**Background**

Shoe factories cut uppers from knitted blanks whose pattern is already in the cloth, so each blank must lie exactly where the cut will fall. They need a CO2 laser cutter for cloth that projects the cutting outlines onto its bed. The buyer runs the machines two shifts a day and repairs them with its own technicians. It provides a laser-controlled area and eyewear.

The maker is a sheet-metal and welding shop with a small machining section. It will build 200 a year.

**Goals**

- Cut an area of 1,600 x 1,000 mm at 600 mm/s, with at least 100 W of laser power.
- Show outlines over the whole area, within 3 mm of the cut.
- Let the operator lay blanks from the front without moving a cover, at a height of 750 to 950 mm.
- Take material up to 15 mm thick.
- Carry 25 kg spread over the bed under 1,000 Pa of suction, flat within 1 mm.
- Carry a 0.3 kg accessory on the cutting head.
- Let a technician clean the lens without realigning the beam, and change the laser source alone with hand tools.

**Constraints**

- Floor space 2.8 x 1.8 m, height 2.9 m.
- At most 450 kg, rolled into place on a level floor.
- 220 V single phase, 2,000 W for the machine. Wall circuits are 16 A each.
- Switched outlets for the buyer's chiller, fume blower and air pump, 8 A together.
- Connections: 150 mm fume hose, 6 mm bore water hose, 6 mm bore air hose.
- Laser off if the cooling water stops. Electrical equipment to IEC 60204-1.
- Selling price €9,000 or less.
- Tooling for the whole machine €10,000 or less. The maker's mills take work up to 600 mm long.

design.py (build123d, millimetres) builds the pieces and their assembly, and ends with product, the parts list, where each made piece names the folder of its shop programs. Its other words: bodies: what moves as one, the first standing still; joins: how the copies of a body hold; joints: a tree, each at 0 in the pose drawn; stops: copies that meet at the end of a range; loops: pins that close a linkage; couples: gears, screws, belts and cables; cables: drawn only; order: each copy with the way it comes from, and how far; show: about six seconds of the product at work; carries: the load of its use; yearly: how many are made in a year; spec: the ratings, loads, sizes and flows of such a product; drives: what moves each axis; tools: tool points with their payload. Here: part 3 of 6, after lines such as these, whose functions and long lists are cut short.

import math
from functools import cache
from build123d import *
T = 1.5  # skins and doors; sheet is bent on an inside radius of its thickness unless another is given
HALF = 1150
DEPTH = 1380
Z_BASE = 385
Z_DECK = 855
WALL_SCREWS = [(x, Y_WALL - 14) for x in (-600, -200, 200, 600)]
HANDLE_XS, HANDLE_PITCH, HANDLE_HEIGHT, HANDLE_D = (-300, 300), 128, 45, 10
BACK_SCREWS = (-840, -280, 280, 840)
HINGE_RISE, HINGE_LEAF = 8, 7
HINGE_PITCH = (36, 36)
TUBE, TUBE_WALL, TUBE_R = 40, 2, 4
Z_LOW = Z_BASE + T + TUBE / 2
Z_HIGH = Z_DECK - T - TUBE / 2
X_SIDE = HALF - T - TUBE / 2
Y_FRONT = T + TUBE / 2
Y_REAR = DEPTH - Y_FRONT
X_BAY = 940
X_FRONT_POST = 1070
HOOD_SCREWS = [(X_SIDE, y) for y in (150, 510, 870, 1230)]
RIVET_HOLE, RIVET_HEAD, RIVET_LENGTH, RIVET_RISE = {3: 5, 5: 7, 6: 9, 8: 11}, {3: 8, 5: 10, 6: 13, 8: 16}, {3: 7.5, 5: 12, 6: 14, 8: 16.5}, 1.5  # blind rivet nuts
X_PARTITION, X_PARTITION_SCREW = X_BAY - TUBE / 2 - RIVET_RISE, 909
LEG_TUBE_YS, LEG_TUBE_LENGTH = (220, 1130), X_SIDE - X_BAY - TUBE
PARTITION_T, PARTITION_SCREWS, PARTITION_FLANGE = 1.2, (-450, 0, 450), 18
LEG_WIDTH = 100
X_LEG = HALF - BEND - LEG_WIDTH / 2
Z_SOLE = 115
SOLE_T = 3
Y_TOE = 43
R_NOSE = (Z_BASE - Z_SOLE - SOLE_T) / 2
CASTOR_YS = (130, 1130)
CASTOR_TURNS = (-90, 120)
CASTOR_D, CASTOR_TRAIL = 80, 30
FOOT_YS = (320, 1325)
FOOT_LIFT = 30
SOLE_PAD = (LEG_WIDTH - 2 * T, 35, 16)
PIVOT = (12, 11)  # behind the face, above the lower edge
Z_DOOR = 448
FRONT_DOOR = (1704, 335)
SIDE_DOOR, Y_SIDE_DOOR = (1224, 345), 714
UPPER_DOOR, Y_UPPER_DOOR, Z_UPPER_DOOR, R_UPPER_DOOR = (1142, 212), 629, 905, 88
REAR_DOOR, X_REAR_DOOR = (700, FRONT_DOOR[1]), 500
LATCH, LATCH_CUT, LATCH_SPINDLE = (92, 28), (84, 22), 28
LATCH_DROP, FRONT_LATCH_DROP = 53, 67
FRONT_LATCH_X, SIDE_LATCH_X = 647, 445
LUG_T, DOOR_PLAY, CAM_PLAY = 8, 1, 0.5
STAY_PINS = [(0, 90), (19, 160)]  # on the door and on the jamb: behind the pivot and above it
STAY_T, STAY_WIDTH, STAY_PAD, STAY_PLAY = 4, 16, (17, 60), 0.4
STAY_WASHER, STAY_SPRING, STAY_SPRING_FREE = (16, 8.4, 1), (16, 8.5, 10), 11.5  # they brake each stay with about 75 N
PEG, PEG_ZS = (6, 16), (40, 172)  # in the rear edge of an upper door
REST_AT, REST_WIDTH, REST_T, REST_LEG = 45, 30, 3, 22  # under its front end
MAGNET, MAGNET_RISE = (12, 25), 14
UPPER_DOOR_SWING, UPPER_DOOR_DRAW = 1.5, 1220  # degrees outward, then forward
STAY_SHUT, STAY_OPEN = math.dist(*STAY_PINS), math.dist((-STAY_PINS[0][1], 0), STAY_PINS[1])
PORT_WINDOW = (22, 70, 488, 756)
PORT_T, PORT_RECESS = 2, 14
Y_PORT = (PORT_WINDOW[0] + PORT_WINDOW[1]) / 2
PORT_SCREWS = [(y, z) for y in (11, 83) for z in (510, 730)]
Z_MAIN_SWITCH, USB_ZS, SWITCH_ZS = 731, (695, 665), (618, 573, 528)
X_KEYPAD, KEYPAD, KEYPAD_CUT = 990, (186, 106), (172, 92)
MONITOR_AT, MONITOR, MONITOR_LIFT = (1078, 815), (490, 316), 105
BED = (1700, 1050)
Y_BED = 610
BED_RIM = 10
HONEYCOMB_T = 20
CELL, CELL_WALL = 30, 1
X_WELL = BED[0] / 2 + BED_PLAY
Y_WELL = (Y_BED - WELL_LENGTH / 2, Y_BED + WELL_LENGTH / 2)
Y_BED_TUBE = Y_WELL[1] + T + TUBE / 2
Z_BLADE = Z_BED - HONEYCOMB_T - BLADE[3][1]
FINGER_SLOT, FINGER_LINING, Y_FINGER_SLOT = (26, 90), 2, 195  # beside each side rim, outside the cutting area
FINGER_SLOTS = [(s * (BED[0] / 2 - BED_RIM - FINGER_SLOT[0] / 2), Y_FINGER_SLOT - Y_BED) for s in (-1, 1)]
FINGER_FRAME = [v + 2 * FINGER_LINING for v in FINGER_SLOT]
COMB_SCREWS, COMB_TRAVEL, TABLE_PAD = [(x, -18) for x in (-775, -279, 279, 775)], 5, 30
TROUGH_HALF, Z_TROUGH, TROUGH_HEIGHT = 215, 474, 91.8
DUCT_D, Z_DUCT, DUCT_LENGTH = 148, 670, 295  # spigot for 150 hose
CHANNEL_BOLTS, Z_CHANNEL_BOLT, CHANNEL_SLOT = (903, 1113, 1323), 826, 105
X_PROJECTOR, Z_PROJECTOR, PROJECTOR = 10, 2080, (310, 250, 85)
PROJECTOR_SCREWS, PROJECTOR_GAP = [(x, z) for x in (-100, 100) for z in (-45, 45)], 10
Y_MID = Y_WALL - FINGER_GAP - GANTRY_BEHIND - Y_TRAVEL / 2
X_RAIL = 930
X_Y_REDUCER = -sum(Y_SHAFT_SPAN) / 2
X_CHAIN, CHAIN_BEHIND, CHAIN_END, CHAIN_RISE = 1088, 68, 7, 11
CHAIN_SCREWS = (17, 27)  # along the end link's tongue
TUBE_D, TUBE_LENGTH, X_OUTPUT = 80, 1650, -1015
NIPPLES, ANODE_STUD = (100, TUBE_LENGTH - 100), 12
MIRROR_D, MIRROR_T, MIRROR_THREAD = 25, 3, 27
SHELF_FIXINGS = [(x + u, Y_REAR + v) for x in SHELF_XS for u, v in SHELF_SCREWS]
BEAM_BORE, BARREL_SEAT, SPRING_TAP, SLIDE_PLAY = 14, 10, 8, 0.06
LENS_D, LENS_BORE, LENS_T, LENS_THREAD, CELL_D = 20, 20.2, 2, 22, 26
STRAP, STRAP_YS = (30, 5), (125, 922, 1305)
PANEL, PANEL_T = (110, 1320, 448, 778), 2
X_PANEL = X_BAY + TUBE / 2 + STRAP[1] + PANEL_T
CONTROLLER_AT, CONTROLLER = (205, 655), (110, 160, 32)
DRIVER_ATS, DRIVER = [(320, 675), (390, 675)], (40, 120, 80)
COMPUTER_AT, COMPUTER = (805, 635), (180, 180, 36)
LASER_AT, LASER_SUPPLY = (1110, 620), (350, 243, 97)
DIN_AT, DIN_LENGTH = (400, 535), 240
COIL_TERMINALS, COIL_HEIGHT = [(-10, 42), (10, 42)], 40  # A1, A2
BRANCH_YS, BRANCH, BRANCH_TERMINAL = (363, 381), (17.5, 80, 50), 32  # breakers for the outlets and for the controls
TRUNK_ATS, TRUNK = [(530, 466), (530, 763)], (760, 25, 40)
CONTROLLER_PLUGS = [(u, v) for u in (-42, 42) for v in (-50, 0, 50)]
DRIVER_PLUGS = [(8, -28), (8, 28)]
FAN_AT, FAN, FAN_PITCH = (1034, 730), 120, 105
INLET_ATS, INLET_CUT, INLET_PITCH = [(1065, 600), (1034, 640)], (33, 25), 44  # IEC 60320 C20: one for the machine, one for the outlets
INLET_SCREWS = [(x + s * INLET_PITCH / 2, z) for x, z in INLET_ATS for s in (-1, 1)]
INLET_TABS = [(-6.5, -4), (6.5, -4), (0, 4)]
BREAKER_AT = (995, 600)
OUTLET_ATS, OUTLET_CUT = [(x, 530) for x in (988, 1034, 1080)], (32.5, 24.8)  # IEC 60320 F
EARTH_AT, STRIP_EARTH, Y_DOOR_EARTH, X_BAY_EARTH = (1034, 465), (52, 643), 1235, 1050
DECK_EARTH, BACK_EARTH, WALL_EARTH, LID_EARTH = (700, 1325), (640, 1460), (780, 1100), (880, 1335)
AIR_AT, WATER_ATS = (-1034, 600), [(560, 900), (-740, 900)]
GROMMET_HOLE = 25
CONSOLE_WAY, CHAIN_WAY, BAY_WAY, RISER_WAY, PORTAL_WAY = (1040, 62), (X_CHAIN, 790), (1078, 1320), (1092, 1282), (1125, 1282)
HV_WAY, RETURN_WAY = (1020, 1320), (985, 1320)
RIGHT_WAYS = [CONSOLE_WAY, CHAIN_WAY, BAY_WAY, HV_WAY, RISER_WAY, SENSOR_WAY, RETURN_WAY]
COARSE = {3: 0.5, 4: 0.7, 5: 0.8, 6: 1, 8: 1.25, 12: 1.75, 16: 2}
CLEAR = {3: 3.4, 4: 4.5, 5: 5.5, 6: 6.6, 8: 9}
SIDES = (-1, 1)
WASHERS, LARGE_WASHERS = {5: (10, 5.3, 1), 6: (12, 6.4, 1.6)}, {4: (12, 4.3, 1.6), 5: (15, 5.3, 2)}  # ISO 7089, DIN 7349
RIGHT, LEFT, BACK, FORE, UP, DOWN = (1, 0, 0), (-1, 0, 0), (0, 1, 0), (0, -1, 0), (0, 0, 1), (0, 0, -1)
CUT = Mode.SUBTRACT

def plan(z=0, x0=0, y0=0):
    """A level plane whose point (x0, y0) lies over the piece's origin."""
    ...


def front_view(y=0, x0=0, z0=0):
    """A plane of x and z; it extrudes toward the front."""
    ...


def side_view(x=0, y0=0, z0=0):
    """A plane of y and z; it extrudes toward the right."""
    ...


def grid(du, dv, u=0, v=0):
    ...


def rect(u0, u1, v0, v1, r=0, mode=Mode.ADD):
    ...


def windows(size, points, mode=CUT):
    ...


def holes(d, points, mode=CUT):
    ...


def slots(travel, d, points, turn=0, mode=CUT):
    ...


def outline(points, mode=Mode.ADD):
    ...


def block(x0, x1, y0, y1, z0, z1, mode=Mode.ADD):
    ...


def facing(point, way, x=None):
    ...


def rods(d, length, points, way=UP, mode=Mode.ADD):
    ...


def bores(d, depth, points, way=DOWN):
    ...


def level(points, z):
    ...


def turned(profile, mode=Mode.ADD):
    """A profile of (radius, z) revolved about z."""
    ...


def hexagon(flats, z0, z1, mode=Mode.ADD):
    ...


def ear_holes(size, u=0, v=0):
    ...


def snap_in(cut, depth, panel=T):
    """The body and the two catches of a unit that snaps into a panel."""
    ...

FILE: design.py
@cache
def hinge_leaf(side):
    """The pin lies along x; the fixed leaf carries it."""
    split = 7.2
    x0, x1 = (-30, split) if side < 0 else (split + 0.1, 30)
    with BuildPart() as leaf:
        with BuildSketch(plan(-HINGE_RISE)):
            rect(-30, 30, side * 8.5, side * 30, r=3)
        extrude(amount=HINGE_LEAF)
        rods(2 * HINGE_RISE - 0.4, x1 - x0, [(x0, 0, 0)], RIGHT)
        block(x0, x1, 0, side * 11.5, 0.5 - HINGE_RISE, HINGE_LEAF - HINGE_RISE)
        with Locations(*level(grid(HINGE_PITCH[0], 0, 0, side * HINGE_PITCH[1] / 2), HINGE_LEAF - HINGE_RISE)):
            CounterSinkHole(3.2, 6.75, counter_sink_angle=90)
        if side < 0:
            rods(8, 18, [(split, 0, 0)], RIGHT)
            rods(10, 10, [(split + 4, 0, 0)], RIGHT)  # the friction cartridge
        else:
            bores(8.1, 18.5, [(split, 0, 0)], RIGHT)
            bores(10.1, 10.2, [(split + 3.9, 0, 0)], RIGHT)
    return leaf.part


@cache
def make_lid_handle():
    half, rise = HANDLE_PITCH / 2, HANDLE_HEIGHT - HANDLE_D / 2
    with BuildPart() as handle:
        with BuildLine(Plane.XZ) as bow:
            FilletPolyline((-half, 0), (-half, rise), (half, rise), (half, 0), radius=1.5 * HANDLE_D)
        with BuildSketch():
            holes(HANDLE_D, [(-half, 0)], Mode.ADD)
        sweep(path=bow.line)
        bores(5, 10, level(grid(HANDLE_PITCH, 0), 0), UP)
    return handle.part


@cache
def make_door_magnet():
    with BuildPart() as magnet:
        rods(*MAGNET, [(0, 0, 0)])
        bores(4, 7, [(0, 0, 0)], UP)
    return magnet.part


@cache
def make_door_peg():
    with BuildPart() as pin:
        rods(*PEG, [(0, 0, 0)])
        chamfer(pin.edges().filter_by(GeomType.CIRCLE), 1)
    return pin.part


def make_honeycomb():
    width, length = BED[0] - 2 * BED_RIM, BED[1] - 2 * BED_RIM
    rise, r = CELL * math.sin(math.radians(60)), (CELL - CELL_WALL) / math.sqrt(3)
    rows, columns = int((length / 2 - r - CELL_WALL) / rise), int(width / CELL - 1)
    corners = [(r * math.sin(math.radians(a)), r * math.cos(math.radians(a))) for a in range(0, 360, 60)]
    centres = [(i * CELL / 2, j * rise) for j in range(-rows, rows + 1) for i in range(-columns, columns + 1) if (i + j) % 2 == 0]
    whole = lambda x, y: all(abs(x - u) > FINGER_FRAME[0] / 2 + r or abs(y - v) > FINGER_FRAME[1] / 2 + r for u, v in FINGER_SLOTS)
    with BuildSketch() as edge:
        Rectangle(width, length)
        windows(FINGER_FRAME, FINGER_SLOTS)
    section = Face(edge.face().outer_wire(), [Wire.make_polygon([(x + u, y + v) for u, v in corners]) for x, y in centres if whole(x, y)])
    with BuildPart() as core:
        extrude(section, HONEYCOMB_T, dir=DOWN, clean=False)
    return core.part


def make_honeycomb_rim():
    with BuildPart() as rim:
        with BuildSketch():
            Rectangle(*BED)
            Rectangle(BED[0] - 2 * BED_RIM, BED[1] - 2 * BED_RIM, mode=CUT)
            windows(FINGER_FRAME, FINGER_SLOTS, Mode.ADD)
            windows(FINGER_SLOT, FINGER_SLOTS)
        extrude(amount=-HONEYCOMB_T)
    return rim.part


@cache
def make_grommet():
    r = GROMMET_HOLE / 2
    with BuildPart() as grommet:
        turned([(r - 2, -T - 3), (r, -T - 3), (r + 1.5, -T - 1), (r + 1.5, -T), (r, -T), (r, 0), (r + 3, 0), (r + 3, 2), (r - 2, 2)])
    return grommet.part


@cache
def bulkhead(push_in):
    """A tail for 6 mm hose outside; inside, the same or a push-in socket for 6 mm tube."""
    inner = [(5.25, -28), (5.25, -12)] if push_in else [(3.5, -28), (4.3, -24), (4, -24), (4, -12)]
    with BuildPart() as union:
        turned([(0, -28), *inner, (6, -12), (6, 1), (4, 1), (4, 17), (4.3, 17), (3.5, 21), (0, 21)])
        hexagon(17, 0, 5)
        bores(5, 49, [(0, 0, 21)])
        if push_in:
            bores(6, 15, [(0, 0, -28)], UP)
    return union.part


@cache
def make_hose_clip():
    """Drawn closed on the bare tail, without the hose's wall"""
    with BuildPart() as clip:
        turned([(4, 0), (4.7, 0), (4.7, 7), (4, 7)])
        for s in SIDES:
            block(3.7, 10, s * 1.8, s * 2.5, 1.5, 5.5)
        block(0, 5, -1.8, 1.8, 0, 7, CUT)
    return clip.part


@cache
def cable_tie(bore, rise):
    """The loop lies round x, over its adhesive base."""
    with BuildPart() as tie:
        block(-8, 8, -8, 8, 0, 0.8)
        block(-2, 2, -3, 3, 0, rise)
        rods(bore + 1.4, 4, [(-2, 0, rise)], RIGHT)
        bores(bore, 4, [(-2, 0, rise)], RIGHT)
    return tie.part


def tab_plug(tabs, section, length):
    """An insulating housing with a receptacle for each flat tab; the leads leave 4 behind the tabs."""
    xs, ys = zip(*tabs)
    with BuildPart() as plug:
        block(min(xs) - 5.5, max(xs) + 5.5, min(ys) - 5.5, max(ys) + 5.5, -length - 4, 0)
        with BuildSketch():
            windows(section, tabs, Mode.ADD)
        extrude(amount=-length, mode=CUT)
        bores(8.8, 4, level(tabs, -length))
    return plug.part


@cache
def make_switch_plug():
    return tab_plug([tuple(tab) for tab in ROCKER_SWITCH_TABS], (0.8, ROCKER_SWITCH_TAB_W), ROCKER_SWITCH_TAB_L)


def make_inlet_plug():
    return tab_plug(INLET_TABS, (5, 2), 8)


def make_anode_boot():
    """It is closed all round, and grips the glass neck at one end and the lead at the other."""
    with BuildPart() as boot:
        turned([(0, -50), (6.5, -50), (9, -16), (21.5, -4), (21.5, 48), (0, 48)])
        bores(35, 48, [(0, 0, 0)], UP)  # 3% under the neck
        turned([(0, -50), (2.5, -50), (2.5, -18), (5, -14), (5, 0), (0, 0)], CUT)
    return boot.part


def make_air_elbow():
    with BuildPart() as elbow:
        rods(5, 4, [(0, 0, 0)], DOWN)
        hexagon(8, 0, 4)
        rods(10, 13, [(0, 0, 4)])
        rods(12, 27, [(-6, 0, 13)], RIGHT)
        bores(2.5, 17, [(0, 0, 13)])
        bores(6, 23, [(21, 0, 13)], LEFT)
    return elbow.part


def make_flow_switch():
    with BuildPart() as switch:
        block(-15, 15, -28, 28, 0, 3)
        block(-20, 20, -14, 14, 3, 30)
        rods(30, 10, [(0, 0, 30)])
        rods(8, 76, [(-38, 0, 16)], RIGHT)
        bores(5, 76, [(-38, 0, 16)], RIGHT)
        bores(CLEAR[4], 3, level(grid(0, 44), 3))
    return switch.part


def make_lid_switch():
    with BuildPart() as switch:
        block(-16, 16, -24, 0, -40, -8)
        rods(5, 8, [(0, -12, -8)])
        bores(4, 9, [(x, 0, z) for x, z in grid(20, 0, 0, -30)], FORE)
    return switch.part


@cache
def make_mirror():
    with BuildPart() as disc:
        rods(MIRROR_D, MIRROR_T, [(0, 0, 0)])
    return disc.part


def make_lens():
    with BuildPart() as lens:
        with BuildSketch(Plane.XZ):
            with BuildLine():
                Polyline((0, LENS_T + 0.3), (0, 0), (LENS_D / 2, 0), (LENS_D / 2, LENS_T), (BEAM_BORE / 2, LENS_T))
                TangentArc((0, LENS_T + 0.3), (BEAM_BORE / 2, LENS_T), tangent=(1, 0))
            make_face()
        revolve(axis=Axis.Z)
    return lens.part


def make_lens_o_ring():
    with BuildPart() as ring:
        Torus(9.25, 0.75)
    return ring.part


def make_laser_tube():
    """z runs from the output window: gas reservoir, water jacket and discharge bore, one in another."""
    r, end = TUBE_D / 2, TUBE_LENGTH
    with BuildPart() as tube:
        turned([(5, 20), (18, 20), (18, 50), (r, 70), (r, end - 70), (18, end - 50), (18, end - 20), (5, end - 20)])
        turned([(15, 54), (r - 2.5, 73), (r - 2.5, end - 73), (15, end - 54)], CUT)
        rods(8, r + 5, [(13, 0, z) for z in NIPPLES], RIGHT)
        turned([(7, 60), (13, 60), (13, end - 60), (7, end - 60)], CUT)
        bores(5, r + 10, [(10, 0, z) for z in NIPPLES], RIGHT)
    return tube.part


@cache
def make_tube_end():
    with BuildPart() as cap:
        turned([(5, 0), (15, 0), (17, 2), (17, 20), (5, 20), (5, 8), (0, 8), (0, 5), (5, 5)])
        rods(4, 12, [(0, 15, 14)], BACK)  # terminal
    return cap.part


def make_anode_end():
    with BuildPart() as cap:
        turned([(0, 0), (15, 0), (17, 2), (17, 20), (5, 20), (5, 8), (0, 8)])
        rods(4, ANODE_STUD, [(0, 0, 0)], DOWN)  # terminal
    return cap.part


# Bought panel parts: the panel's face lies on z = 0

EMERGENCY_STOP_D = 22  # threaded body in the hole
EMERGENCY_STOP_COLLAR = 29.5  # collar diameter
EMERGENCY_STOP_COLLAR_H = 11  # collar height
EMERGENCY_STOP_HEAD = 40  # mushroom head diameter
EMERGENCY_STOP_HEAD_H = 19  # head height
EMERGENCY_STOP_CAP = 12  # cap in the middle of the head
EMERGENCY_STOP_RISE = 39  # head's top above the panel, without a key
EMERGENCY_STOP_TRAVEL = 5  # travel to the latch
EMERGENCY_STOP_KEY_D = 0  # lock barrel in the head, 0 for twist release
EMERGENCY_STOP_PANEL = 2  # panel thickness that it is drawn for
EMERGENCY_STOP_MAX_PANEL = 5  # thickest panel
EMERGENCY_STOP_NUT = 29  # fixing ring diameter
EMERGENCY_STOP_NUT_H = 6  # fixing ring height
EMERGENCY_STOP_DEEP = 47  # depth behind the panel's front, without solder tabs
EMERGENCY_STOP_BLOCK_W = 10  # width of one contact block
EMERGENCY_STOP_BLOCK_L = 38  # length of the contact blocks
EMERGENCY_STOP_BLOCKS = 2  # contact blocks side by side
EMERGENCY_STOP_SCREW = 5.5  # head of a terminal screw, turned from behind (0: solder tabs)
EMERGENCY_STOP_TERM_W = 0  # solder tab's width (0: screw terminals)
EMERGENCY_STOP_TERM_T = 0  # solder tab's thickness
EMERGENCY_STOP_TERM_L = 0  # solder tab's length


def make_emergency_stop_body():
    with BuildPart() as body:
        Cylinder(EMERGENCY_STOP_COLLAR / 2, EMERGENCY_STOP_COLLAR_H, align=(Align.CENTER, Align.CENTER, Align.MIN))
        fillet(body.edges().group_by(Axis.Z)[-1], 1.2)
        Cylinder(EMERGENCY_STOP_D / 2, EMERGENCY_STOP_MAX_PANEL + EMERGENCY_STOP_NUT_H + 2, rotation=(180, 0, 0), align=(Align.CENTER, Align.CENTER, Align.MIN))
        with Locations((0, 0, EMERGENCY_STOP_COLLAR_H)):
            Cylinder(0.41 * EMERGENCY_STOP_D + 0.15, 2 * EMERGENCY_STOP_TRAVEL + 2, mode=Mode.SUBTRACT)  # the head's stem slides here
    return body.part


def make_emergency_stop_head():
    with BuildPart() as head:
        with Locations((0, 0, EMERGENCY_STOP_RISE - EMERGENCY_STOP_HEAD_H / 2)):
            Cylinder(EMERGENCY_STOP_HEAD / 2, EMERGENCY_STOP_HEAD_H)
        fillet(head.edges().group_by(Axis.Z)[-1], 0.5 * EMERGENCY_STOP_HEAD_H)
        fillet(head.edges().group_by(Axis.Z)[0], 1.5)
        with Locations((0, 0, EMERGENCY_STOP_COLLAR_H - 0.8)):
            Cylinder(0.41 * EMERGENCY_STOP_D, EMERGENCY_STOP_RISE - EMERGENCY_STOP_COLLAR_H - 2, align=(Align.CENTER, Align.CENTER, Align.MIN))
        if EMERGENCY_STOP_KEY_D:
            with Locations((0, 0, EMERGENCY_STOP_RISE - 1)):
                Cylinder(EMERGENCY_STOP_KEY_D / 2, 5, align=(Align.CENTER, Align.CENTER, Align.MIN))
            with Locations((0, 0, EMERGENCY_STOP_RISE + 4)):
                Box(2, 0.55 * EMERGENCY_STOP_KEY_D, 6, mode=Mode.SUBTRACT)  # keyway
        else:
            with BuildSketch(Plane.XY.offset(EMERGENCY_STOP_RISE)):  # arrows that show the way to turn
                for a in (0, 120, 240):
                    SlotArc(CenterArc((0, 0), 0.23 * EMERGENCY_STOP_HEAD, a, 60), 0.035 * EMERGENCY_STOP_HEAD)
                    with Locations(Location((0.23 * EMERGENCY_STOP_HEAD * math.cos(math.radians(a)), 0.23 * EMERGENCY_STOP_HEAD * math.sin(math.radians(a)), 0), (0, 0, a + 30))):
                        RegularPolygon(0.07 * EMERGENCY_STOP_HEAD, 3)
            extrude(amount=-0.7, mode=Mode.SUBTRACT)
            rods(EMERGENCY_STOP_CAP, 1, [(0, 0, EMERGENCY_STOP_RISE)])
    return head.part


def make_emergency_stop_nut():
    with BuildPart() as nut:
        with Locations((0, 0, -EMERGENCY_STOP_PANEL - EMERGENCY_STOP_NUT_H / 2)):
            Cylinder(EMERGENCY_STOP_NUT / 2, EMERGENCY_STOP_NUT_H)
            with PolarLocations(EMERGENCY_STOP_NUT / 2, 12):
                Cylinder(0.05 * EMERGENCY_STOP_NUT, EMERGENCY_STOP_NUT_H, mode=Mode.SUBTRACT)
            Cylinder(EMERGENCY_STOP_D / 2, EMERGENCY_STOP_NUT_H, mode=Mode.SUBTRACT)
    return nut.part


def make_emergency_stop_contacts():
    top = -EMERGENCY_STOP_MAX_PANEL - EMERGENCY_STOP_NUT_H - 2
    with BuildPart() as contacts:
        with Locations((0, 0, top - 3)):
            Box(EMERGENCY_STOP_COLLAR, EMERGENCY_STOP_COLLAR, 6)  # coupling on the body's end
        fillet(contacts.edges().filter_by(Axis.Z), 2)
        with Locations((0, 0, (top - 6 - EMERGENCY_STOP_DEEP) / 2)):
            with GridLocations(EMERGENCY_STOP_BLOCK_W, 0, EMERGENCY_STOP_BLOCKS, 1):
                Box(EMERGENCY_STOP_BLOCK_W - 0.3, EMERGENCY_STOP_BLOCK_L, EMERGENCY_STOP_DEEP + top - 6)
        if EMERGENCY_STOP_SCREW:
            with GridLocations(EMERGENCY_STOP_BLOCK_W, EMERGENCY_STOP_BLOCK_L, EMERGENCY_STOP_BLOCKS, 2):
                with Locations((0, 0, 8 - EMERGENCY_STOP_DEEP)):
                    Box(4.5, 12, 4.5, mode=Mode.SUBTRACT)  # the wire goes in at the block's end
            with GridLocations(EMERGENCY_STOP_BLOCK_W, EMERGENCY_STOP_BLOCK_L - 10, EMERGENCY_STOP_BLOCKS, 2):
                with Locations((0, 0, -EMERGENCY_STOP_DEEP)):
                    Cylinder(EMERGENCY_STOP_SCREW / 2 + 0.5, 6, mode=Mode.SUBTRACT)
                with Locations((0, 0, 2.2 - EMERGENCY_STOP_DEEP)):
                    Cylinder(EMERGENCY_STOP_SCREW / 2, 2.4)  # terminal screw, sunk
                with Locations((0, 0, 1 - EMERGENCY_STOP_DEEP)):
                    Box(EMERGENCY_STOP_SCREW, 1, 1.6, mode=Mode.SUBTRACT)
        else:
            with Locations((0, 0, -EMERGENCY_STOP_DEEP - EMERGENCY_STOP_TERM_L / 2)):
                with GridLocations(EMERGENCY_STOP_BLOCK_W, EMERGENCY_STOP_BLOCK_L - 1.6 * EMERGENCY_STOP_TERM_W, EMERGENCY_STOP_BLOCKS, 2):
                    Box(EMERGENCY_STOP_TERM_W, EMERGENCY_STOP_TERM_T, EMERGENCY_STOP_TERM_L)
    return contacts.part


ROCKER_SWITCH_L = 31  # rim length, in front of the panel
ROCKER_SWITCH_W = 25  # rim width
ROCKER_SWITCH_RIM = 2.2  # rim thickness
ROCKER_SWITCH_CUT_L = 28.5  # cut-out length
ROCKER_SWITCH_CUT_W = 22  # cut-out width
ROCKER_SWITCH_PANEL_MIN = 0.8  # thinnest panel
ROCKER_SWITCH_PANEL_MAX = 3  # thickest panel
ROCKER_SWITCH_DEPTH = 17  # body depth behind the panel's front, without the tabs
ROCKER_SWITCH_TILT = 8  # tilt of the rocker to either side
ROCKER_SWITCH_TAB_W = 6.3  # width of the push-on tabs
ROCKER_SWITCH_TAB_L = 9  # length of the tabs
ROCKER_SWITCH_TABS = [[0, -5.5], [0, 5.5], [10, -5.5], [10, 5.5]]  # tabs' places, x and y

def make_rocker_switch_housing():
    with BuildPart() as housing:
        with Locations((0, 0, ROCKER_SWITCH_RIM / 2)):
            Box(ROCKER_SWITCH_L, ROCKER_SWITCH_W, ROCKER_SWITCH_RIM)
        fillet(housing.edges().filter_by(Axis.Z), 1)
        chamfer(housing.faces().sort_by(Axis.Z)[-1].edges(), 0.5)
        with Locations((0, 0, -ROCKER_SWITCH_DEPTH / 2)):
            Box(ROCKER_SWITCH_CUT_L - 0.3, ROCKER_SWITCH_CUT_W - 0.3, ROCKER_SWITCH_DEPTH)
        with BuildSketch(Plane.XZ):  # snap wedges at both ends; their slopes take every panel thickness
            end = ROCKER_SWITCH_CUT_L / 2 - 0.2
            Polygon((end, -ROCKER_SWITCH_PANEL_MIN), (end + 0.75, -ROCKER_SWITCH_PANEL_MAX - 0.4), (end, -ROCKER_SWITCH_DEPTH * 0.65), align=None)
            mirror(about=Plane.YZ)
        extrude(amount=ROCKER_SWITCH_CUT_W * 0.22, both=True)
        with Locations((0, 0, -2.5 - ROCKER_SWITCH_L / 10)):  # well for the rocker
            Box(ROCKER_SWITCH_CUT_L - 2.3, ROCKER_SWITCH_CUT_W - 1.7, ROCKER_SWITCH_L, align=(Align.CENTER, Align.CENTER, Align.MIN), mode=Mode.SUBTRACT)
        with Locations(Location((0, 0, ROCKER_SWITCH_RIM / 2), (90, 0, 0))):
            Cylinder(0.65, ROCKER_SWITCH_CUT_W - 0.8, mode=Mode.SUBTRACT)  # the rocker's pivots snap in here
        with Locations(*[(x, y, -ROCKER_SWITCH_DEPTH - ROCKER_SWITCH_TAB_L / 2) for x, y in ROCKER_SWITCH_TABS]):
            Box(0.8, ROCKER_SWITCH_TAB_W, ROCKER_SWITCH_TAB_L)
        with Locations(*[Location((x, y, -ROCKER_SWITCH_DEPTH - ROCKER_SWITCH_TAB_L * 0.6), (0, 90, 0)) for x, y in ROCKER_SWITCH_TABS]):
            Cylinder(ROCKER_SWITCH_TAB_W / 7, 2, mode=Mode.SUBTRACT)
    return housing.part


def make_rocker_switch_rocker():
    r, slope = ROCKER_SWITCH_CUT_L / 2 - 1.3, math.tan(math.radians(ROCKER_SWITCH_TILT))
    top = ROCKER_SWITCH_RIM / 2 + 0.3  # height of the V's bottom above the pivot
    with BuildPart() as level:
        with BuildSketch(Plane.XZ):
            Circle(r)
            Polygon((0, top), (r, top + r * slope), (r, -2), (-r, -2), (-r, top + r * slope), align=None, mode=Mode.INTERSECT)
        extrude(amount=ROCKER_SWITCH_CUT_W / 2 - 1, both=True)
        with Locations(Location((0, 0, 0), (90, 0, 0))):
            Cylinder(0.6, ROCKER_SWITCH_CUT_W - 0.9)
        with BuildSketch(Plane(Location((0.55 * r, 0, top + 0.55 * r * slope), (0, -ROCKER_SWITCH_TILT, 0)))):
            Rectangle(r * 0.4, 0.6)  # I: on
        extrude(amount=-0.2, mode=Mode.SUBTRACT)
        with BuildSketch(Plane(Location((-0.55 * r, 0, top + 0.55 * r * slope), (0, ROCKER_SWITCH_TILT, 0)))):
            Circle(r * 0.2)  # O: off
            Circle(r * 0.2 - 0.5, mode=Mode.SUBTRACT)
        extrude(amount=-0.2, mode=Mode.SUBTRACT)
    with BuildPart() as rocker:
        with Locations(Location((0, 0, ROCKER_SWITCH_RIM / 2), (0, -ROCKER_SWITCH_TILT, 0))):
            add(level.part)
    return rocker.part


@cache
def rotary_body(top):
    with BuildPart() as body:
        turned([(0, -40), (10, -40), (10, -16), (11, -16), (11, 0), (14.5, 0), (14.5, 3), (11, 4), (11, top), (0, top)])
        turned([(0, -8.05), (5.05, -8.05), (5.05, -4.95), (3.05, -4.95), (3.05, top), (0, top)], CUT)
    return body.part


def spindle(start):
    turned([(0, -8), (5, -8), (5, -5), (3, -5), (3, start), (10, start), (10, 27), (9, 28), (0, 28)])


def make_key_barrel():
    with BuildPart() as barrel:
        spindle(22.1)
        block(-4.5, 4.5, -1, 1, 23, 28, CUT)
    return barrel.part


def make_power_knob():
    with BuildPart() as knob:
        spindle(5.1)
        block(-0.5, 0.5, -10, -3, 27.4, 28, CUT)
    return knob.part


def make_keypad():  # the keys are drawn in one with the case
    with BuildPart() as pad:
        with BuildSketch():
            RectangleRounded(*KEYPAD, 6)
        extrude(amount=6)
        chamfer(pad.edges().group_by(Axis.Z)[-1], 1.5)
        snap_in(KEYPAD_CUT, 24)
        block(-80, 0, -10, 44, 5, 6, CUT)
        with BuildSketch(plan(6)):
            keys = [(-70 + 24 * k, -39) for k in range(7)] + [(-70 + 24 * k, -22) for k in range(4)] + [(26 + 24 * k, 37) for k in range(3)]
            with Locations(*keys, (50, 0), *grid(44, 0, 50), *grid(0, 34, 50)):
                RectangleRounded(17, 12, 2)
        extrude(amount=1)
    return pad.part


def make_keypad_display():
    with BuildPart() as display:
        block(-80, 0, -10, 44, 5, 5.8)
    return display.part


@cache
def make_usb_socket():
    with BuildPart() as socket:
        turned([(0, -24), (8, -24), (8, 0), (10, 0), (10, 2), (0, 2)])
        block(-6.2, 6.2, -2.5, 2.5, -8, 2, CUT)
    return socket.part


def make_mains_inlet():
    with BuildPart() as inlet:
        with BuildSketch():
            RectangleRounded(54, 32, 6)
            holes(CLEAR[3], grid(INLET_PITCH, 0))
        extrude(amount=3)
        block(-16.3, 16.3, -12.3, 12.3, -22, 0)
        block(-14.5, 14.5, -10.5, 10.5, -17, 3, CUT)
        with Locations(*level(INLET_TABS, -16)):
            Box(5, 2, 28)
    return inlet.part


@cache
def make_outlet():
    with BuildPart() as outlet:
        block(-17.5, 17.5, -13.5, 13.5, 0, 2.5)
        snap_in(OUTLET_CUT, 26)
        with Locations((-7, -2, -5), (7, -2, -5), (0, 2, -5)):
            Box(2.4, 5, 16, mode=CUT)
    return outlet.part


def make_breaker():  # the button is drawn in one with the case
    with BuildPart() as breaker:
        block(-15, 15, -8, 8, -T - 34, -T)
        turned([(0, -T), (6, -T), (6, 8), (3.5, 8), (3.5, 14), (0, 14)])
    return breaker.part


def make_fan():
    with BuildPart() as fan:
        with BuildSketch():
            RectangleRounded(FAN, FAN, 6)
            Circle(FAN / 2 - 3, mode=CUT)
            holes(CLEAR[4], grid(FAN_PITCH, FAN_PITCH))
        extrude(amount=25)
        rods(42, 23, [(0, 0, 0)])
        with Locations((0, 0, 1.5)), PolarLocations(38, 4, 45):
            Box(42, 5, 3)
        with Locations((0, 0, 14)), PolarLocations(36, 7):
            Box(36, 22, 1.5, rotation=(40, 0, 0))
    return fan.part


# Bought electrical units: their backs lie on z = 0

def cased(size):
    width, height, depth = size
    with BuildSketch() as base:
        Rectangle(width, height + 22)
        holes(CLEAR[4], ear_holes(size))
    extrude(base.sketch, 2)
    block(-width / 2, width / 2, -height / 2, height / 2, 0, depth)


def plug_section():
    outline([(-5, -16), (5, -16), (5, 14), (3, 16), (-5, 16)])  # the cut corner is the key


def plug_sockets(points, depth):
    with BuildSketch(plan(depth)) as mouths:
        with Locations(*points):
            plug_section()
    extrude(mouths.sketch, -8, mode=CUT)


@cache
def make_terminal_plug():
    with BuildPart() as plug:
        with BuildSketch(plan(-8)):
            plug_section()
        extrude(amount=18)
        bores(3, 4, [(0, 5.08 * (k - 2.5), 10) for k in range(6)])
    return plug.part


def make_controller():
    with BuildPart() as unit:
        cased(CONTROLLER)
        chamfer(unit.edges().group_by(Axis.Z)[-1], 3)
        plug_sockets(CONTROLLER_PLUGS, CONTROLLER[2])
    return unit.part


@cache
def make_stepper_driver():
    with BuildPart() as unit:
        cased(DRIVER)
        with Locations(*[(-DRIVER[0] / 2, 0, z) for z in range(10, 76, 8)]):  # cooling fins
            Box(24, DRIVER[1], 5, mode=CUT)
        plug_sockets(DRIVER_PLUGS, DRIVER[2])
    return unit.part


def enclosed_supply(size):
    width, height, depth = size
    with BuildPart() as unit:
        cased(size)
        block(4 - width / 2, width / 2 - 4, -height / 2, 16 - height / 2, 14, depth, CUT)
        rods(6, 2, [(9.5 * k, 8 - height / 2, 14) for k in range(-3, 4)])  # screw terminals
        with Locations((0, 12, depth)), GridLocations(9, 30, 8, 3):
            Box(4, 24, 2, mode=CUT)
    return unit.part


def make_computer():
    with BuildPart() as unit:
        cased(COMPUTER)
        with Locations((0, 0, COMPUTER[2])), GridLocations(10, 1, 16, 1):
            Box(5, COMPUTER[1], 10, mode=CUT)
    return unit.part


def make_laser_supply():
    width, height, depth = LASER_SUPPLY
    with BuildPart() as unit:
        cased(LASER_SUPPLY)
        block(-width / 2 - 10, -width / 2, -90, -65, 60, 75)  # mains terminals
        block(-width / 2 - 10, -width / 2, 20, 60, 60, 75)  # H, L, P, G, IN, 5 V
        rods(14, 14, [(width / 2, 95, HV_WAY[0] - X_PANEL)], RIGHT)  # high-voltage outlet
        rods(6, 6, [(width / 2, 95, RETURN_WAY[0] - X_PANEL)], RIGHT)  # return
        with BuildSketch(side_view(width / 2, z0=-depth / 2)):  # fan grille
            for r in (40, 30, 20):
                Circle(r)
                Circle(r - 6, mode=CUT)
        extrude(amount=-3, mode=CUT)
        block(60, 120, -100, -70, depth - 1, depth, CUT)  # milliammeter
    return unit.part


def make_din_rail():
    """EN 60715, 35 x 7.5"""
    half = [(13.5, 0), (13.5, 6.5), (17.5, 6.5), (17.5, 7.5), (12.5, 7.5), (12.5, 1)]
    with BuildPart() as rail:
        with BuildSketch(side_view()):
            outline(half + [(-y, z) for y, z in half[::-1]])
        extrude(amount=DIN_LENGTH / 2, both=True)
        bores(CLEAR[4], 1, level(grid(DIN_LENGTH - 20, 0), 1))
    return rail.part


def din_foot(half):
    for s in SIDES:
        block(-half, half, s * 17.5, s * 21, 4, 7.5)
        block(-half, half, s * 17, s * 21, 4, 6.5)


def make_contactor():
    with BuildPart() as unit:
        block(-22.5, 22.5, -38, 38, 7.5, 62)
        block(-22.5, 22.5, -20, 20, 62, 86)
        din_foot(22.5)
        bores(7, 3, [(10.5 * (k - 1.5), s * 29, 62) for k in range(4) for s in SIDES])
        block(-16, 16, 38, 46, 7.5, COIL_HEIGHT)
        bores(6, 3, level(COIL_TERMINALS, COIL_HEIGHT))
    return unit.part


@cache
def make_branch_breaker():  # the toggle is drawn in one with the case
    half, reach, height = BRANCH[0] / 2, BRANCH[1] / 2, BRANCH[2]
    with BuildPart() as unit:
        block(-half, half, -reach, reach, 7.5, height)
        block(-half, half, -22.5, 22.5, height, 72)
        block(-6, 6, 0, 8, 72, 80)
        din_foot(half)
        bores(7, 3, level(grid(0, 2 * BRANCH_TERMINAL), height))
    return unit.part


def make_terminal_row():
    with BuildPart() as unit:
        block(-48, 48, -24, 24, 7.5, 34)
        block(-48, 48, -13, 13, 34, 46)
        din_foot(48)
        bores(4, 5, [(8 * (k - 5.5), s * 8, 46) for k in range(12) for s in SIDES])
    return unit.part


@cache
def make_trunking():  # without its cover
    length, width, height = TRUNK
    with BuildPart() as trunk:
        block(-length / 2, length / 2, -width / 2, width / 2, 0, height)
        block(-length / 2, length / 2, 1.5 - width / 2, width / 2 - 1.5, 2, height, CUT)
        with Locations((0, 0, height)), GridLocations(20, 1, length // 20 - 1, 1):
            Box(10, width, 2 * height - 16, mode=CUT)
        bores(CLEAR[4], 2, level(grid(length - 120, 0), 2))
    return trunk.part


PROJECTOR_LENS = 62


def make_projector():
    """Its base lies on z = 0 and it shines toward -y."""
    width, height, depth = PROJECTOR
    with BuildPart() as unit:
        with BuildSketch():
            RectangleRounded(width, height, 22)
        extrude(amount=depth)
        fillet(unit.edges().group_by(Axis.Z)[-1], 10)
        with BuildSketch(plan(depth)):  # well for the zoom and focus rings
            rect(PROJECTOR_LENS - 36, PROJECTOR_LENS + 36, -110, -55, r=8)
        extrude(amount=-22, mode=CUT)
        with BuildSketch(plan(depth)):
            rect(PROJECTOR_LENS - 46, PROJECTOR_LENS + 46, -112, 15, r=25)
            rect(-110, -20, 20, 85, r=8)
        extrude(amount=-2, mode=CUT)
        rods(12, 2, level([(-65, 52), *grid(50, 0, -65, 52), *grid(0, 38, -65, 52)], depth - 2))  # keys
        bores(68, 12, [(PROJECTOR_LENS, -height / 2, 42)], BACK)
        rods(56, 10, [(PROJECTOR_LENS, 2 - height / 2, 42)], BACK)
        rods(66, 18, [(PROJECTOR_LENS, y, 46) for y in (-104, -80)], BACK)
        for s in SIDES:
            block(s * (width / 2 - 3), s * width / 2, -95, 95, 12, 70, CUT)
            bores(6, 2, [(s * width / 2, 26, 5)], (-s, 0, 0))  # case screw
        with BuildSketch(plan(10)):  # seam between base and cover
            RectangleRounded(width + 2, height + 2, 23)
            RectangleRounded(width - 2, height - 2, 21, mode=CUT)
        extrude(amount=1, mode=CUT)
        with BuildSketch(plan(depth)):  # window for the remote control
            slots(30, 8, [(15 - width / 2, 10)], 90, Mode.ADD)
        extrude(amount=-2, mode=CUT)
        block(-20, 0, -height / 2 - 16, 2 - height / 2, 2, 8)  # lever of the front foot
        bores(4, 10, level(PROJECTOR_SCREWS, 0), UP)
    return unit.part


@cache
def make_projector_grille():
    with BuildPart() as grille:
        block(-3, 0, -95, 95, 12, 70)
        with Locations((0, 0, 41)), GridLocations(1, 10, 1, 18):
            Box(3, 5, 50, mode=CUT)
    return grille.part


def make_monitor():
    """The screen looks toward -y; the origin lies under it, on the shoulder."""
    half, top = MONITOR[0] / 2, MONITOR_LIFT + MONITOR[1]
    with BuildPart() as unit:
        with BuildSketch(front_view(24)):
            rect(-half, half, MONITOR_LIFT, top, r=5)
        extrude(amount=24)
        with BuildSketch(front_view(24)):
            rect(30 - half, half - 30, MONITOR_LIFT + 20, top - 30)
        extrude(amount=-30, taper=35)
        block(16 - half, half - 16, 0, 4, MONITOR_LIFT + 24, top - 16, CUT)
        with Locations(*[(half - 40 - 24 * k, 0, MONITOR_LIFT + 11) for k in range(5)]):
            Box(14, 2, 5)
        with BuildSketch():
            rect(-66, 66, -22, 178, r=14)
        extrude(amount=26, taper=8)
        with BuildSketch(side_view()):
            outline([(0, 26), (125, 26), (85, 110), (75, 230), (50, 230), (45, 110)])
        extrude(amount=52, both=True)
    return unit.part


def make_monitor_screen():
    half = MONITOR[0] / 2
    with BuildPart() as screen:
        block(16 - half, half - 16, 3, 4, MONITOR_LIFT + 24, MONITOR_LIFT + MONITOR[1] - 16)
    return screen.part


# Where each copy stands, what it moves with, what holds it and when it goes in

at, bodies, joins, joints, stops, loops, couples, order = {}, {"frame": []}, [], [], [], [], [], []


def place(name, spots, body="frame"):
    spots = [spots] if isinstance(spots, Location) else spots
    names = [f"{name}-{len(at.get(name, [])) + k + 1}" for k in range(len(spots))]
    at.setdefault(name, []).extend(spots)
    bodies.setdefault(body, []).extend(names)
    return names


def spread(seat, points, z=0, way=UP):
    return [seat * facing((x, y, z), way, RIGHT) for x, y in points]


def heading(seat, way=UP):
    return [round(v, 6) + 0.0 for v in (seat * Pos(*way)).position - seat.position]


def join(kind, firsts, seconds):
    """Pair by pair; a shorter list is stretched over the longer one."""
    count = max(len(firsts), len(seconds))
    joins.extend([firsts[k * len(firsts) // count], seconds[k * len(seconds) // count], kind] for k in range(count))


def put(copies, way=UP, travel=80):
    return [{"put": copies, "from": list(way), "travel": travel}]


def insert(copies, way=UP, travel=40):
    """Copies that come in along an axis of their own."""
    ways = {}
    for copy in copies:
        name, _, number = copy.rpartition("-")
        ways.setdefault(tuple(heading(at[name][int(number) - 1], way)), []).append(copy)
    return [step for along, some in ways.items() for step in put(some, along, travel)]


def led_in(copies, *moves):
    return [{"put": copies, "path": [list(move) for move in moves]}]


def aside(name, steps, way=UP, travel=400):
    return [{"group": name, "steps": steps}, *put(["@" + name], way, travel)]


def hinge(name, on, seat, way=UP, **more):
    joints.append({"name": name, "type": "hinge", "on": on, "moves": name, "at": list(seat.position), "axis": heading(seat, way), **more})


def slide(name, on, moves, point, way, span, **more):
    joints.append({"name": name, "type": "slide", "on": on, "moves": moves, "at": list(point), "axis": list(way), "range": list(span), **more})


def clinch(spots, sheet, body="frame", d=4):
    nuts = place(f"Clinch nut M{d}", spots, body)
    join("press", nuts, sheet)  # the sheet flows into an undercut of the shank, which is drawn plain
    return insert(nuts, travel=15)


def earth(point, way, ways, sheet, body="frame"):
    """A stud that is masked in coating, with a lug for each of the ways."""
    stack = [facing(point, way, x) * Pos(0, 0, 0.8 * k) for k, x in enumerate([ways[0], *ways, ways[0], ways[0]])]
    stud = place("Weld stud", stack[0], body)
    join("weld", stud, sheet)
    names = [*["Earth lug"] * len(ways), "Earth lock washer", "Nut M6"]
    return insert(stud) + [step for name, spot in zip(names, stack[1:]) for step in insert(place(name, spot, body))]


def rivet(d, spots, tubes):
    """Rivet nuts whose heads end at the spots."""
    nuts = place(f"Rivet nut M{d}", [spot * Pos(0, 0, -RIVET_RISE) for spot in spots])
    join("crimp", nuts, tubes)
    return insert(nuts, travel=25)


def on_washers(screw, d, spots, large=False):
    """Gives the washers, and the screws that bear on them."""
    name, sizes = ("Large washer", LARGE_WASHERS) if large else ("Washer", WASHERS)
    return place(f"{name} M{d}", spots), place(screw, [spot * Pos(0, 0, sizes[d][2]) for spot in spots])


ALONG_Y, STANDING, TURNED = Rot(0, 0, 90), Rot(0, -90, 0), Rot(0, 0, 180)
DECK = Pos(0, 0, Z_DECK)
REAR = facing((0, DEPTH, 0), BACK, LEFT)
from_behind = lambda points: [(-x, z) for x, z in points]

# Frame, MIG welded in a jig
longs = place("Long tube", [Pos(0, Y_FRONT, Z_LOW), Pos(0, Y_REAR, Z_LOW) * TURNED, Pos(0, Y_FRONT, Z_HIGH)]) + place("Rear tube", Pos(0, Y_REAR, Z_HIGH))
sills = place("Sill tube", [Pos(s * X_SIDE, DEPTH / 2, Z_LOW) * Rot(0, 0, s * 90) for s in SIDES])
bay_tubes = place("Bay tube", [Pos(s * X_BAY, DEPTH / 2, Z_LOW) * Rot(0, 0, s * 90) for s in SIDES])
portal_tubes = place("Left portal tube", Pos(-X_SIDE, DEPTH / 2, Z_HIGH) * ALONG_Y) + place("Right portal tube", Pos(X_SIDE, DEPTH / 2, Z_HIGH) * ALONG_Y)
rail_tubes = place("Rail tube", [Pos(s * X_RAIL, DEPTH / 2, Z_HIGH) * ALONG_Y for s in SIDES])
uprights = place("Upright", [Pos(s * x, y, (Z_LOW + Z_HIGH) / 2) * turn * STANDING
                             for x, y, turn in [(X_BAY, Y_FRONT, Pos()), (X_FRONT_POST, Y_FRONT, Pos()), (X_BAY, Y_REAR, TURNED), (X_SIDE, Y_REAR, TURNED)] for s in SIDES])
bed_tube = place("Bed tube", Pos(0, Y_BED_TUBE, Z_HIGH) * Rot(-90, 0, 0))
drive_tube = place("Drive tube", Pos(X_Y_REDUCER, (Y_REAR + Y_BED_TUBE) / 2, Z_HIGH) * ALONG_Y)
leg_tubes = place("Leg tube", [Pos(s * (X_BAY + X_SIDE) / 2, y, Z_LOW) for s in SIDES for y in LEG_TUBE_YS])
straps = place("Plate strap", [Pos(X_PANEL - PANEL_T - STRAP[1] / 2, y, (Z_LOW + Z_HIGH) / 2) * STANDING for y in STRAP_YS])
for k in (0, 1):
    join("weld", sills + bay_tubes, [longs[k]])
    join("weld", portal_tubes + rail_tubes, [longs[k + 2]])
    join("weld", uprights[:4], [longs[2 * k]])
    join("weld", uprights[4:6], [longs[2 * k + 1]])
for pair in [(leg_tubes, sills), (leg_tubes, bay_tubes), (uprights[6:], sills), (uprights[6:], portal_tubes), (rail_tubes, bed_tube), (drive_tube, bed_tube + longs[3:]), (straps, bay_tubes[1:]), (straps, rail_tubes[1:])]:
    join("weld", *pair)
order += put(longs[:2]) + put(sills + bay_tubes) + put(uprights + leg_tubes) + put(longs[2:]) + put(portal_tubes + rail_tubes) + put(bed_tube) + put(drive_tube) + put(straps, RIGHT, 100)

PARTITION = Pos(X_PARTITION, DEPTH / 2, Z_LOW)
order += earth((X_BAY_EARTH, LEG_TUBE_YS[1], Z_LOW + TUBE / 2), UP, [FORE], leg_tubes[3:]) + rivet(5, [PARTITION * facing((0, y, 0), LEFT) for y in PARTITION_SCREWS], bay_tubes[1:])

# Hopper, seam welded
trough = place("Trough", Pos(0, Y_BED, Z_TROUGH))
slopes = place("Hopper side", [Pos(-X_WELL, Y_BED, Z_DECK) * TURNED, Pos(X_WELL, Y_BED, Z_DECK)])
hopper_ends = place("Hopper front", Pos(0, Y_WELL[0], Z_DECK)) + place("Hopper rear", Pos(0, Y_WELL[1] + T, Z_DECK))
WELL_ENDS = [facing((0, y, Z_BLADE), (0, -s, 0), (s, 0, 0)) for s, y in zip(SIDES, Y_WELL)]
table_pads = place("Table pad", [spot for end in WELL_ENDS for spot in spread(end, COMB_SCREWS)])
for end in hopper_ends:
    join("weld", trough + slopes + rail_tubes, [end])
join("weld", slopes, trough)  # airtight over the whole length, from below
join("weld", table_pads, hopper_ends)
order += aside("hopper", put(hopper_ends[:1]) + put(trough, BACK) + put(slopes, BACK) + put(hopper_ends[1:], BACK) + insert(table_pads))

# Skins, hood and doors
front_skin, rear_skin = place("Front skin", Pos(0, 0, Z_BASE)), place("Rear skin", Pos(0, DEPTH, Z_BASE))
side_skins = place("Left skin", Pos(-HALF, 0, Z_BASE)) + place("Right skin", Pos(HALF, 0, Z_BASE))
cheeks = place("Left cheek", Pos(-HALF, 0, Z_DECK)) + place("Right cheek", Pos(HALF, 0, Z_DECK))


def latch(kind, spot, sheet, body, name, **more):
    """Gives the steps that put it in from outside, and its cam."""
    case = place(f"{kind} case", spot, body)
    handle, cam = [place(f"{kind} {part}", spot * Pos(LATCH_SPINDLE, 0), name) for part in ("handle", "cam")]
    join("snap", case, sheet)  # the latch's own spring clip catches behind the sheet; it is drawn as two barbs
    join("press", cam, handle)  # the cam sits on the spindle's square, under a screw of the latch
    hinge(name, body, spot * Pos(LATCH_SPINDLE, 0), holds_by=case + handle, **more)
    return insert(case + handle), cam


def hang(name, piece, size, seat, skin, tubes, latches=(0,), kind="Latch", drop=LATCH_DROP, in_bay=False):
    """Gives the steps that prepare the opening, and those that hang the door. Its shoulder screws go in with threadlocker."""
    half = size[0] / 2
    pivot, inward = seat * Pos(0, *PIVOT), Vector(heading(seat, BACK))
    lugs = place("Door jamb", [pivot * Pos(s * (half + DOOR_PLAY + LUG_T / 2), 0) for s in SIDES])
    strikers = place("Striker", [seat * Pos(x + LATCH_SPINDLE, 0, size[1]) for x in latches])
    join("weld", lugs + strikers, skin)
    for tube in tubes:
        join("weld", lugs, [tube])
    leaf, locks = place(piece, seat, name), [f"{name} latch {k + 1}" for k in range(len(latches))]
    hinge(name, "frame", pivot, RIGHT, range=[0, 90], after=dict.fromkeys(locks, 180), holds_by="hand")
    stops.append({"joint": name, "at": 0, "between": leaf + strikers[:1]})

    def way_out(spot, clear):
        """Screws and cams go in through the doorway, with the door open; here they are led round the shut door"""
        past_plate = [(0, PANEL[0] - 35 - spot.position.Y, 0), inward * (223 - clear)] if in_bay else []
        return [inward * clear, *past_plate, (0, 0, -spot.position.Z / 2)]

    def on_jambs(spot):
        return [pivot * facing((s * (half + DOOR_PLAY), *spot), (-s, 0, 0)) for s in SIDES]

    def pins(kind, spot, length, clear):
        return [step for pin in on_jambs(spot) for step in led_in(place(kind, pin), Vector(heading(pin)) * length, *way_out(pin * Pos(0, 0, length + 4), clear))]

    bench, stays = put(leaf), {}
    along = (0, *[b - a for a, b in zip(*STAY_PINS)])
    stay_at = STAY_SPRING[2] + STAY_WASHER[2]
    for s in SIDES:
        root, arm = pivot * facing((s * (half - T - LUG_T), *STAY_PINS[0]), (-s, 0, 0), along), f"{name} stay {len(stays) + 1}"
        lug = place("Stay lug", pivot * Pos(s * (half - T - LUG_T / 2), *STAY_PINS[0]), name)
        join("weld", lug, leaf)
        middle = root * Pos(0, 0, stay_at + STAY_T / 2 - DOOR_PLAY - T - LUG_T)
        stays[arm] = (middle, place("Door stay", middle, arm))
        bench += insert(lug, BACK) + insert(stays[arm][1]) + insert(place("Stay screw", root, name))
    if name == "right door":
        bench += earth((HALF - T, Y_DOOR_EARTH, Z_DOOR + 60), LEFT, [FORE], leaf, name)
    steps = aside(f"{name} leaf", bench, -inward, 100) + pins("Pivot screw", (0, 0), 14, 45)
    for pin in on_jambs(STAY_PINS[1]):
        for part, z in (("Stay washer", STAY_SPRING[2]), ("Stay spring", 0), ("Stay washer", stay_at + STAY_T)):
            steps += led_in(place(part, pin * Pos(0, 0, z)), *way_out(pin * Pos(0, 0, z), 24))
    slot_pins = pins("Jamb screw", STAY_PINS[1], 28, 24)
    steps += slot_pins
    for x, lock in zip(latches, locks):
        spot = seat * facing((x, 0, size[1] - drop), FORE, RIGHT)
        outside, cam = latch(kind, spot, leaf, name, lock)
        steps += outside + led_in(cam, *way_out(spot * Pos(LATCH_SPINDLE, 0), 52))
    for (arm, (middle, stay)), pin in zip(stays.items(), slot_pins):
        hinge(arm, name, middle)
        loops.append({"between": [arm, "frame"], "type": "slot", "at": list((middle * Pos(STAY_SHUT, 0)).position), "axis": heading(middle), "along": heading(middle, RIGHT)})
        stops.append({"joint": name, "at": 90, "between": stay + pin["put"]})
    return put(lugs + strikers, inward, 45), steps


def hook_in(name, s, seat, cheek):
    """An upper door hangs on two pegs. Unlatched, its front end swings out 30, and it is drawn forward from behind the portal."""
    half, height = UPPER_DOOR[0] / 2, UPPER_DOOR[1]
    spots = [seat * Pos(s * (half + DOOR_PLAY + LUG_T / 2), PIVOT[0], z) for z in PEG_ZS]
    front = seat * Pos(s * (REST_AT - half), 0)
    lugs, pegs = place("Pivot lug", spots), place("Door peg", [spot * facing((s * LUG_T / 2, 0, 0), (-s, 0, 0)) for spot in spots])
    ledges = place("Door rest", front) + place("Striker", seat * Pos(LATCH_SPINDLE, 0, height))
    join("weld", lugs + ledges, cheek)
    join("weld", pegs, lugs)
    magnet = front * facing((0, T + MAGNET[1], MAGNET_RISE), FORE)
    opening = put(lugs + ledges, heading(seat, BACK), 45) + insert(pegs + place("Door magnet", magnet)) + insert(place("Button screw M4x8", spread(magnet, [(0, 0)], -REST_T, DOWN)))
    leaf, edge = place(name.capitalize(), seat, name), list((seat * Pos(s * half, PIVOT[0], height / 2)).position)
    along = Vector(heading(Rot(0, 0, s * UPPER_DOOR_SWING), FORE))
    joints.append({"name": name, "type": "turn-slide", "on": "frame", "moves": name, "at": edge, "axis": list(along), "about": [0, 0, s], "comes_out": True,
                   "range": {"turn": [0, UPPER_DOOR_SWING], "slide": [0, UPPER_DOOR_DRAW]}, "after": {f"{name} latch 1": 180, f"{name}.turn": UPPER_DOOR_SWING}})
    outside, cam = latch("Latch", seat * facing((0, 0, height - LATCH_DROP), FORE, RIGHT), leaf, name, f"{name} latch 1")
    way_in = {"put": leaf, "turn": {"at": edge, "axis": [0, 0, s], "angle": UPPER_DOOR_SWING}, "path": [list(along * UPPER_DOOR_DRAW)]}
    return opening, [way_in, *outside, *led_in(cam, (-s * 20, 0, 0), (0, 0, -10), (-s * 300, 0, 0))]


beside = lambda s, y, z: Pos(s * HALF, y, z) * Rot(0, 0, s * 90)
HANDS = ("left", "right")
front_door = hang("front door", "Front door", FRONT_DOOR, Pos(0, 0, Z_DOOR), front_skin, longs[::2], (-FRONT_LATCH_X, FRONT_LATCH_X), "Front latch", FRONT_LATCH_DROP)
side_doors = [hang(f"{hand} door", "Side door", SIDE_DOOR, beside(s, Y_SIDE_DOOR, Z_DOOR), [skin], tubes, (-SIDE_LATCH_X, SIDE_LATCH_X), in_bay=True)
              for s, hand, skin, *tubes in zip(SIDES, HANDS, side_skins, sills, portal_tubes)]
rear_doors = [hang(f"{hand} rear door", "Rear door", REAR_DOOR, Pos(s * X_REAR_DOOR, DEPTH, Z_DOOR) * TURNED, rear_skin, longs[1::2]) for s, hand in zip(SIDES, HANDS)]
upper_doors = [hook_in(f"{hand} upper door", s, beside(s, Y_UPPER_DOOR, Z_UPPER_DOOR), [cheek]) for s, hand, cheek in zip(SIDES, HANDS, cheeks)]

# The skins are stitch welded to the frame, and their corners are welded and ground
duct = place("Exhaust duct", facing((0, Y_WELL[1], Z_DUCT), BACK))
for pair in [(side_skins, sills), (side_skins, portal_tubes), (side_skins, rail_tubes), (side_skins, bay_tubes), (front_skin, longs[::2] + side_skins), (rear_skin, longs[1::2] + side_skins), (duct, hopper_ends[1:] + rear_skin)]:
    join("weld", *pair)
for s, skin in zip(SIDES, side_skins):
    order += aside(f"{HANDS[s > 0]} side", put([skin]) + side_doors[s > 0][0], (s, 0, 0))
    order += rivet(3, spread(DECK, [(s * X_CHAIN, Y_MID + CHAIN_END + u) for u in CHAIN_SCREWS], RIVET_RISE), [skin])
order += aside("front", put(front_skin) + front_door[0], FORE)
order += [{"group": "rear", "steps": put(rear_skin) + clinch(spread(DECK, WALL_SCREWS, -T, DOWN), rear_skin)
           + clinch(spread(REAR, from_behind(INLET_SCREWS), -T, DOWN), rear_skin, d=3) + earth((*DECK_EARTH, Z_DECK), UP, [LEFT, RIGHT], rear_skin)}]
order += led_in(["@rear"], (0, 0, 4), (0, 400, 0)) + [step for door_steps, _ in rear_doors for step in led_in(door_steps[0]["put"], (0, -60, 0), (0, 0, -500))]
order += put(duct, BACK, 300)
channel_bolts = {s: [facing((s * HALF, y, Z_CHANNEL_BOLT), (s, 0, 0)) for y in CHANNEL_BOLTS] for s in SIDES}
order += rivet(5, spread(REAR, [(x, Z_HIGH) for x in BACK_SCREWS]) + spread(DECK, SHELF_FIXINGS), longs[3:]) + rivet(5, spread(DECK, [(s * x, y) for s in SIDES for x, y in HOOD_SCREWS]), portal_tubes)
order += rivet(8, channel_bolts[-1] + channel_bolts[1], portal_tubes)

# Legs
wheels_on = []
for s in SIDES:
    seat = Pos(s * X_LEG, 0, Z_SOLE)
    sole, nose = place("Leg sole", seat), place("Leg nose", Pos(s * X_LEG, Y_TOE, Z_BASE - R_NOSE))
    leg_cheeks = place("Leg cheek", [seat * Pos(k * (LEG_WIDTH - T) / 2, 0) for k in SIDES])
    blocks = [copy for name, ys in (("Castor block", CASTOR_YS), ("Foot block", FOOT_YS)) for copy in place(name, spread(seat, [(0, y) for y in ys], SOLE_T + SOLE_PAD[2] / 2))]
    for pair in [(blocks + leg_cheeks, sole), (leg_cheeks, nose), (leg_cheeks, [side_skins[s > 0]])]:
        join("weld", *pair)
    order += aside(f"{HANDS[s > 0]} leg", put(sole) + put(blocks) + put(leg_cheeks[:1], LEFT) + put(nose) + put(leg_cheeks[1:], RIGHT), DOWN, 100)
    for k, (y, turn) in enumerate(zip(CASTOR_YS, CASTOR_TURNS)):
        swivel = seat * Pos(0, y) * Rot(0, 0, turn)
        axle = swivel * facing((CASTOR_TRAIL, 0, CASTOR_D / 2 - Z_SOLE), BACK)
        castor = f"{HANDS[s > 0]} castor {k + 1}"
        wheels_on += put(place("Castor stem", swivel) + place("Castor fork", swivel, castor) + place("Castor hub", axle, f"{castor} wheel") + place("Castor tyre", axle, f"{castor} wheel"), DOWN, 30)
        hinge(castor, "frame", swivel)
        hinge(f"{castor} wheel", castor, axle)
    for k, y in enumerate(FOOT_YS):  # the lock nut is run up again after levelling; here it goes with its foot
        foot = f"{HANDS[s > 0]} foot {k + 1}"
        wheels_on += insert(place("Lock nut M16", spread(seat, [(0, y)], 0, DOWN), foot)) + put(place("Levelling foot", Pos(s * X_LEG, y, FOOT_LIFT), foot), DOWN, 90)
        joints.append({"name": foot, "type": "screw", "on": "frame", "moves": foot, "at": [s * X_LEG, y, Z_SOLE], "axis": list(DOWN), "pitch": COARSE[16],
                       "range": [0, 360 * FOOT_LIFT / COARSE[16]]})  # as far as the floor; the stem can lift the machine by 25 more
order += wheels_on

# Cable ways, rear services and the port strip
grommets = place("Grommet", spread(DECK, [*RIGHT_WAYS, (-CHAIN_WAY[0], CHAIN_WAY[1])]))
join("snap", grommets, side_skins[1:] * len(RIGHT_WAYS) + side_skins[:1])
outlets = place("Auxiliary outlet", spread(REAR, from_behind(OUTLET_ATS)))
join("snap", outlets, rear_skin)
fan_holes = from_behind(grid(FAN_PITCH, FAN_PITCH, *FAN_AT))
by_side_door = lambda copies, side=1: led_in(copies, (0, -100, 0), (side * 300, 0, 0))
order += put(grommets) + by_side_door(place("Cabinet fan", spread(REAR, from_behind([FAN_AT]), -T, DOWN)) + place("Breaker", spread(REAR, from_behind([BREAKER_AT]))))
order += insert(outlets + place("Mains inlet", spread(REAR, from_behind(INLET_ATS))) + place("Air union", spread(REAR, from_behind([AIR_AT]))))
inlet_plugs = place("Inlet plug", spread(REAR, from_behind(INLET_ATS), -22))
join("press", inlet_plugs, ["Mains inlet-1", "Mains inlet-2"])  # its receptacles spring on the tabs
order += by_side_door(inlet_plugs)
order += insert(place("Button screw M4x35", spread(REAR, fan_holes)) + place("Cap screw M3x6", spread(REAR, from_behind(INLET_SCREWS), 3))
                + place("Earth stud", spread(REAR, from_behind([EARTH_AT]))) + place("Panel nut M12", spread(REAR, from_behind([BREAKER_AT]))))
on_stud = lambda k, way=UP: facing((EARTH_AT[0], DEPTH - T - 0.8 * k, EARTH_AT[1]), FORE, way)
for name, spot in [("Earth lock washer", on_stud(0)), ("Earth lug", on_stud(1)), ("Earth lug", on_stud(2, LEFT)), ("Earth lug", on_stud(3, RIGHT)),
                   ("Earth lug", on_stud(4, (-1, 0, 1))), ("Nut M6", on_stud(5))]:
    order += by_side_door(place(name, spot))
order += by_side_door(place("Nylon nut M4", spread(REAR, fan_holes, -T - 25, DOWN)))
order += by_side_door(place("Panel nut M12", spread(REAR, from_behind([AIR_AT]), -T, DOWN)), -1)

SIDE = facing((HALF, 0, 0), RIGHT, BACK)
strip = place("Port strip", Pos(HALF, 0, PORT_WINDOW[2]))
behind_strip = lambda copies, depth: led_in(copies, (-depth, 0, 0), (0, 400, 0), (100, 0, 0))
order += [{"group": "ports", "steps": put(strip) + clinch(spread(SIDE, PORT_SCREWS, -T - PORT_T, DOWN), strip) + earth((HALF - PORT_RECESS - PORT_T, *STRIP_EARTH), LEFT, [BACK], strip)},
          *behind_strip(["@ports"], 42)]
order += insert(place("Button screw M4x6", spread(SIDE, PORT_SCREWS)))
usb_spots = [(Y_PORT, z) for z in USB_ZS]
order += insert(place("USB socket", spread(SIDE, usb_spots, -PORT_RECESS))) + behind_strip(place("Panel nut M16", spread(SIDE, usb_spots, -PORT_RECESS - PORT_T, DOWN)), 30)
for duty, z in zip(("main", "blower", "air pump", "chiller"), (Z_MAIN_SWITCH, *SWITCH_ZS)):
    seat, kind = facing((HALF - PORT_RECESS, Y_PORT, z), RIGHT, UP), "Main switch" if duty == "main" else "Outlet switch"
    pair = place(f"{kind} housing", seat) + place(f"{kind} rocker", seat, f"{duty} switch")
    switch_plug = place("Switch plug", seat * Pos(0, 0, -ROCKER_SWITCH_DEPTH))
    join("snap", pair[:1], strip)
    join("press", switch_plug, pair[:1])  # its receptacles spring on the tabs
    hinge(f"{duty} switch", "frame", seat * Pos(0, 0, ROCKER_SWITCH_RIM / 2), BACK, range=[0, 2 * ROCKER_SWITCH_TILT], holds_by=pair)
    order += insert(pair) + behind_strip(switch_plug, 12)

# Electrical plate, wired on the bench
BAY = facing((X_PANEL, 0, 0), RIGHT, BACK)
panel = place("Electrical plate", BAY * Pos(PANEL[0], PANEL[2]))
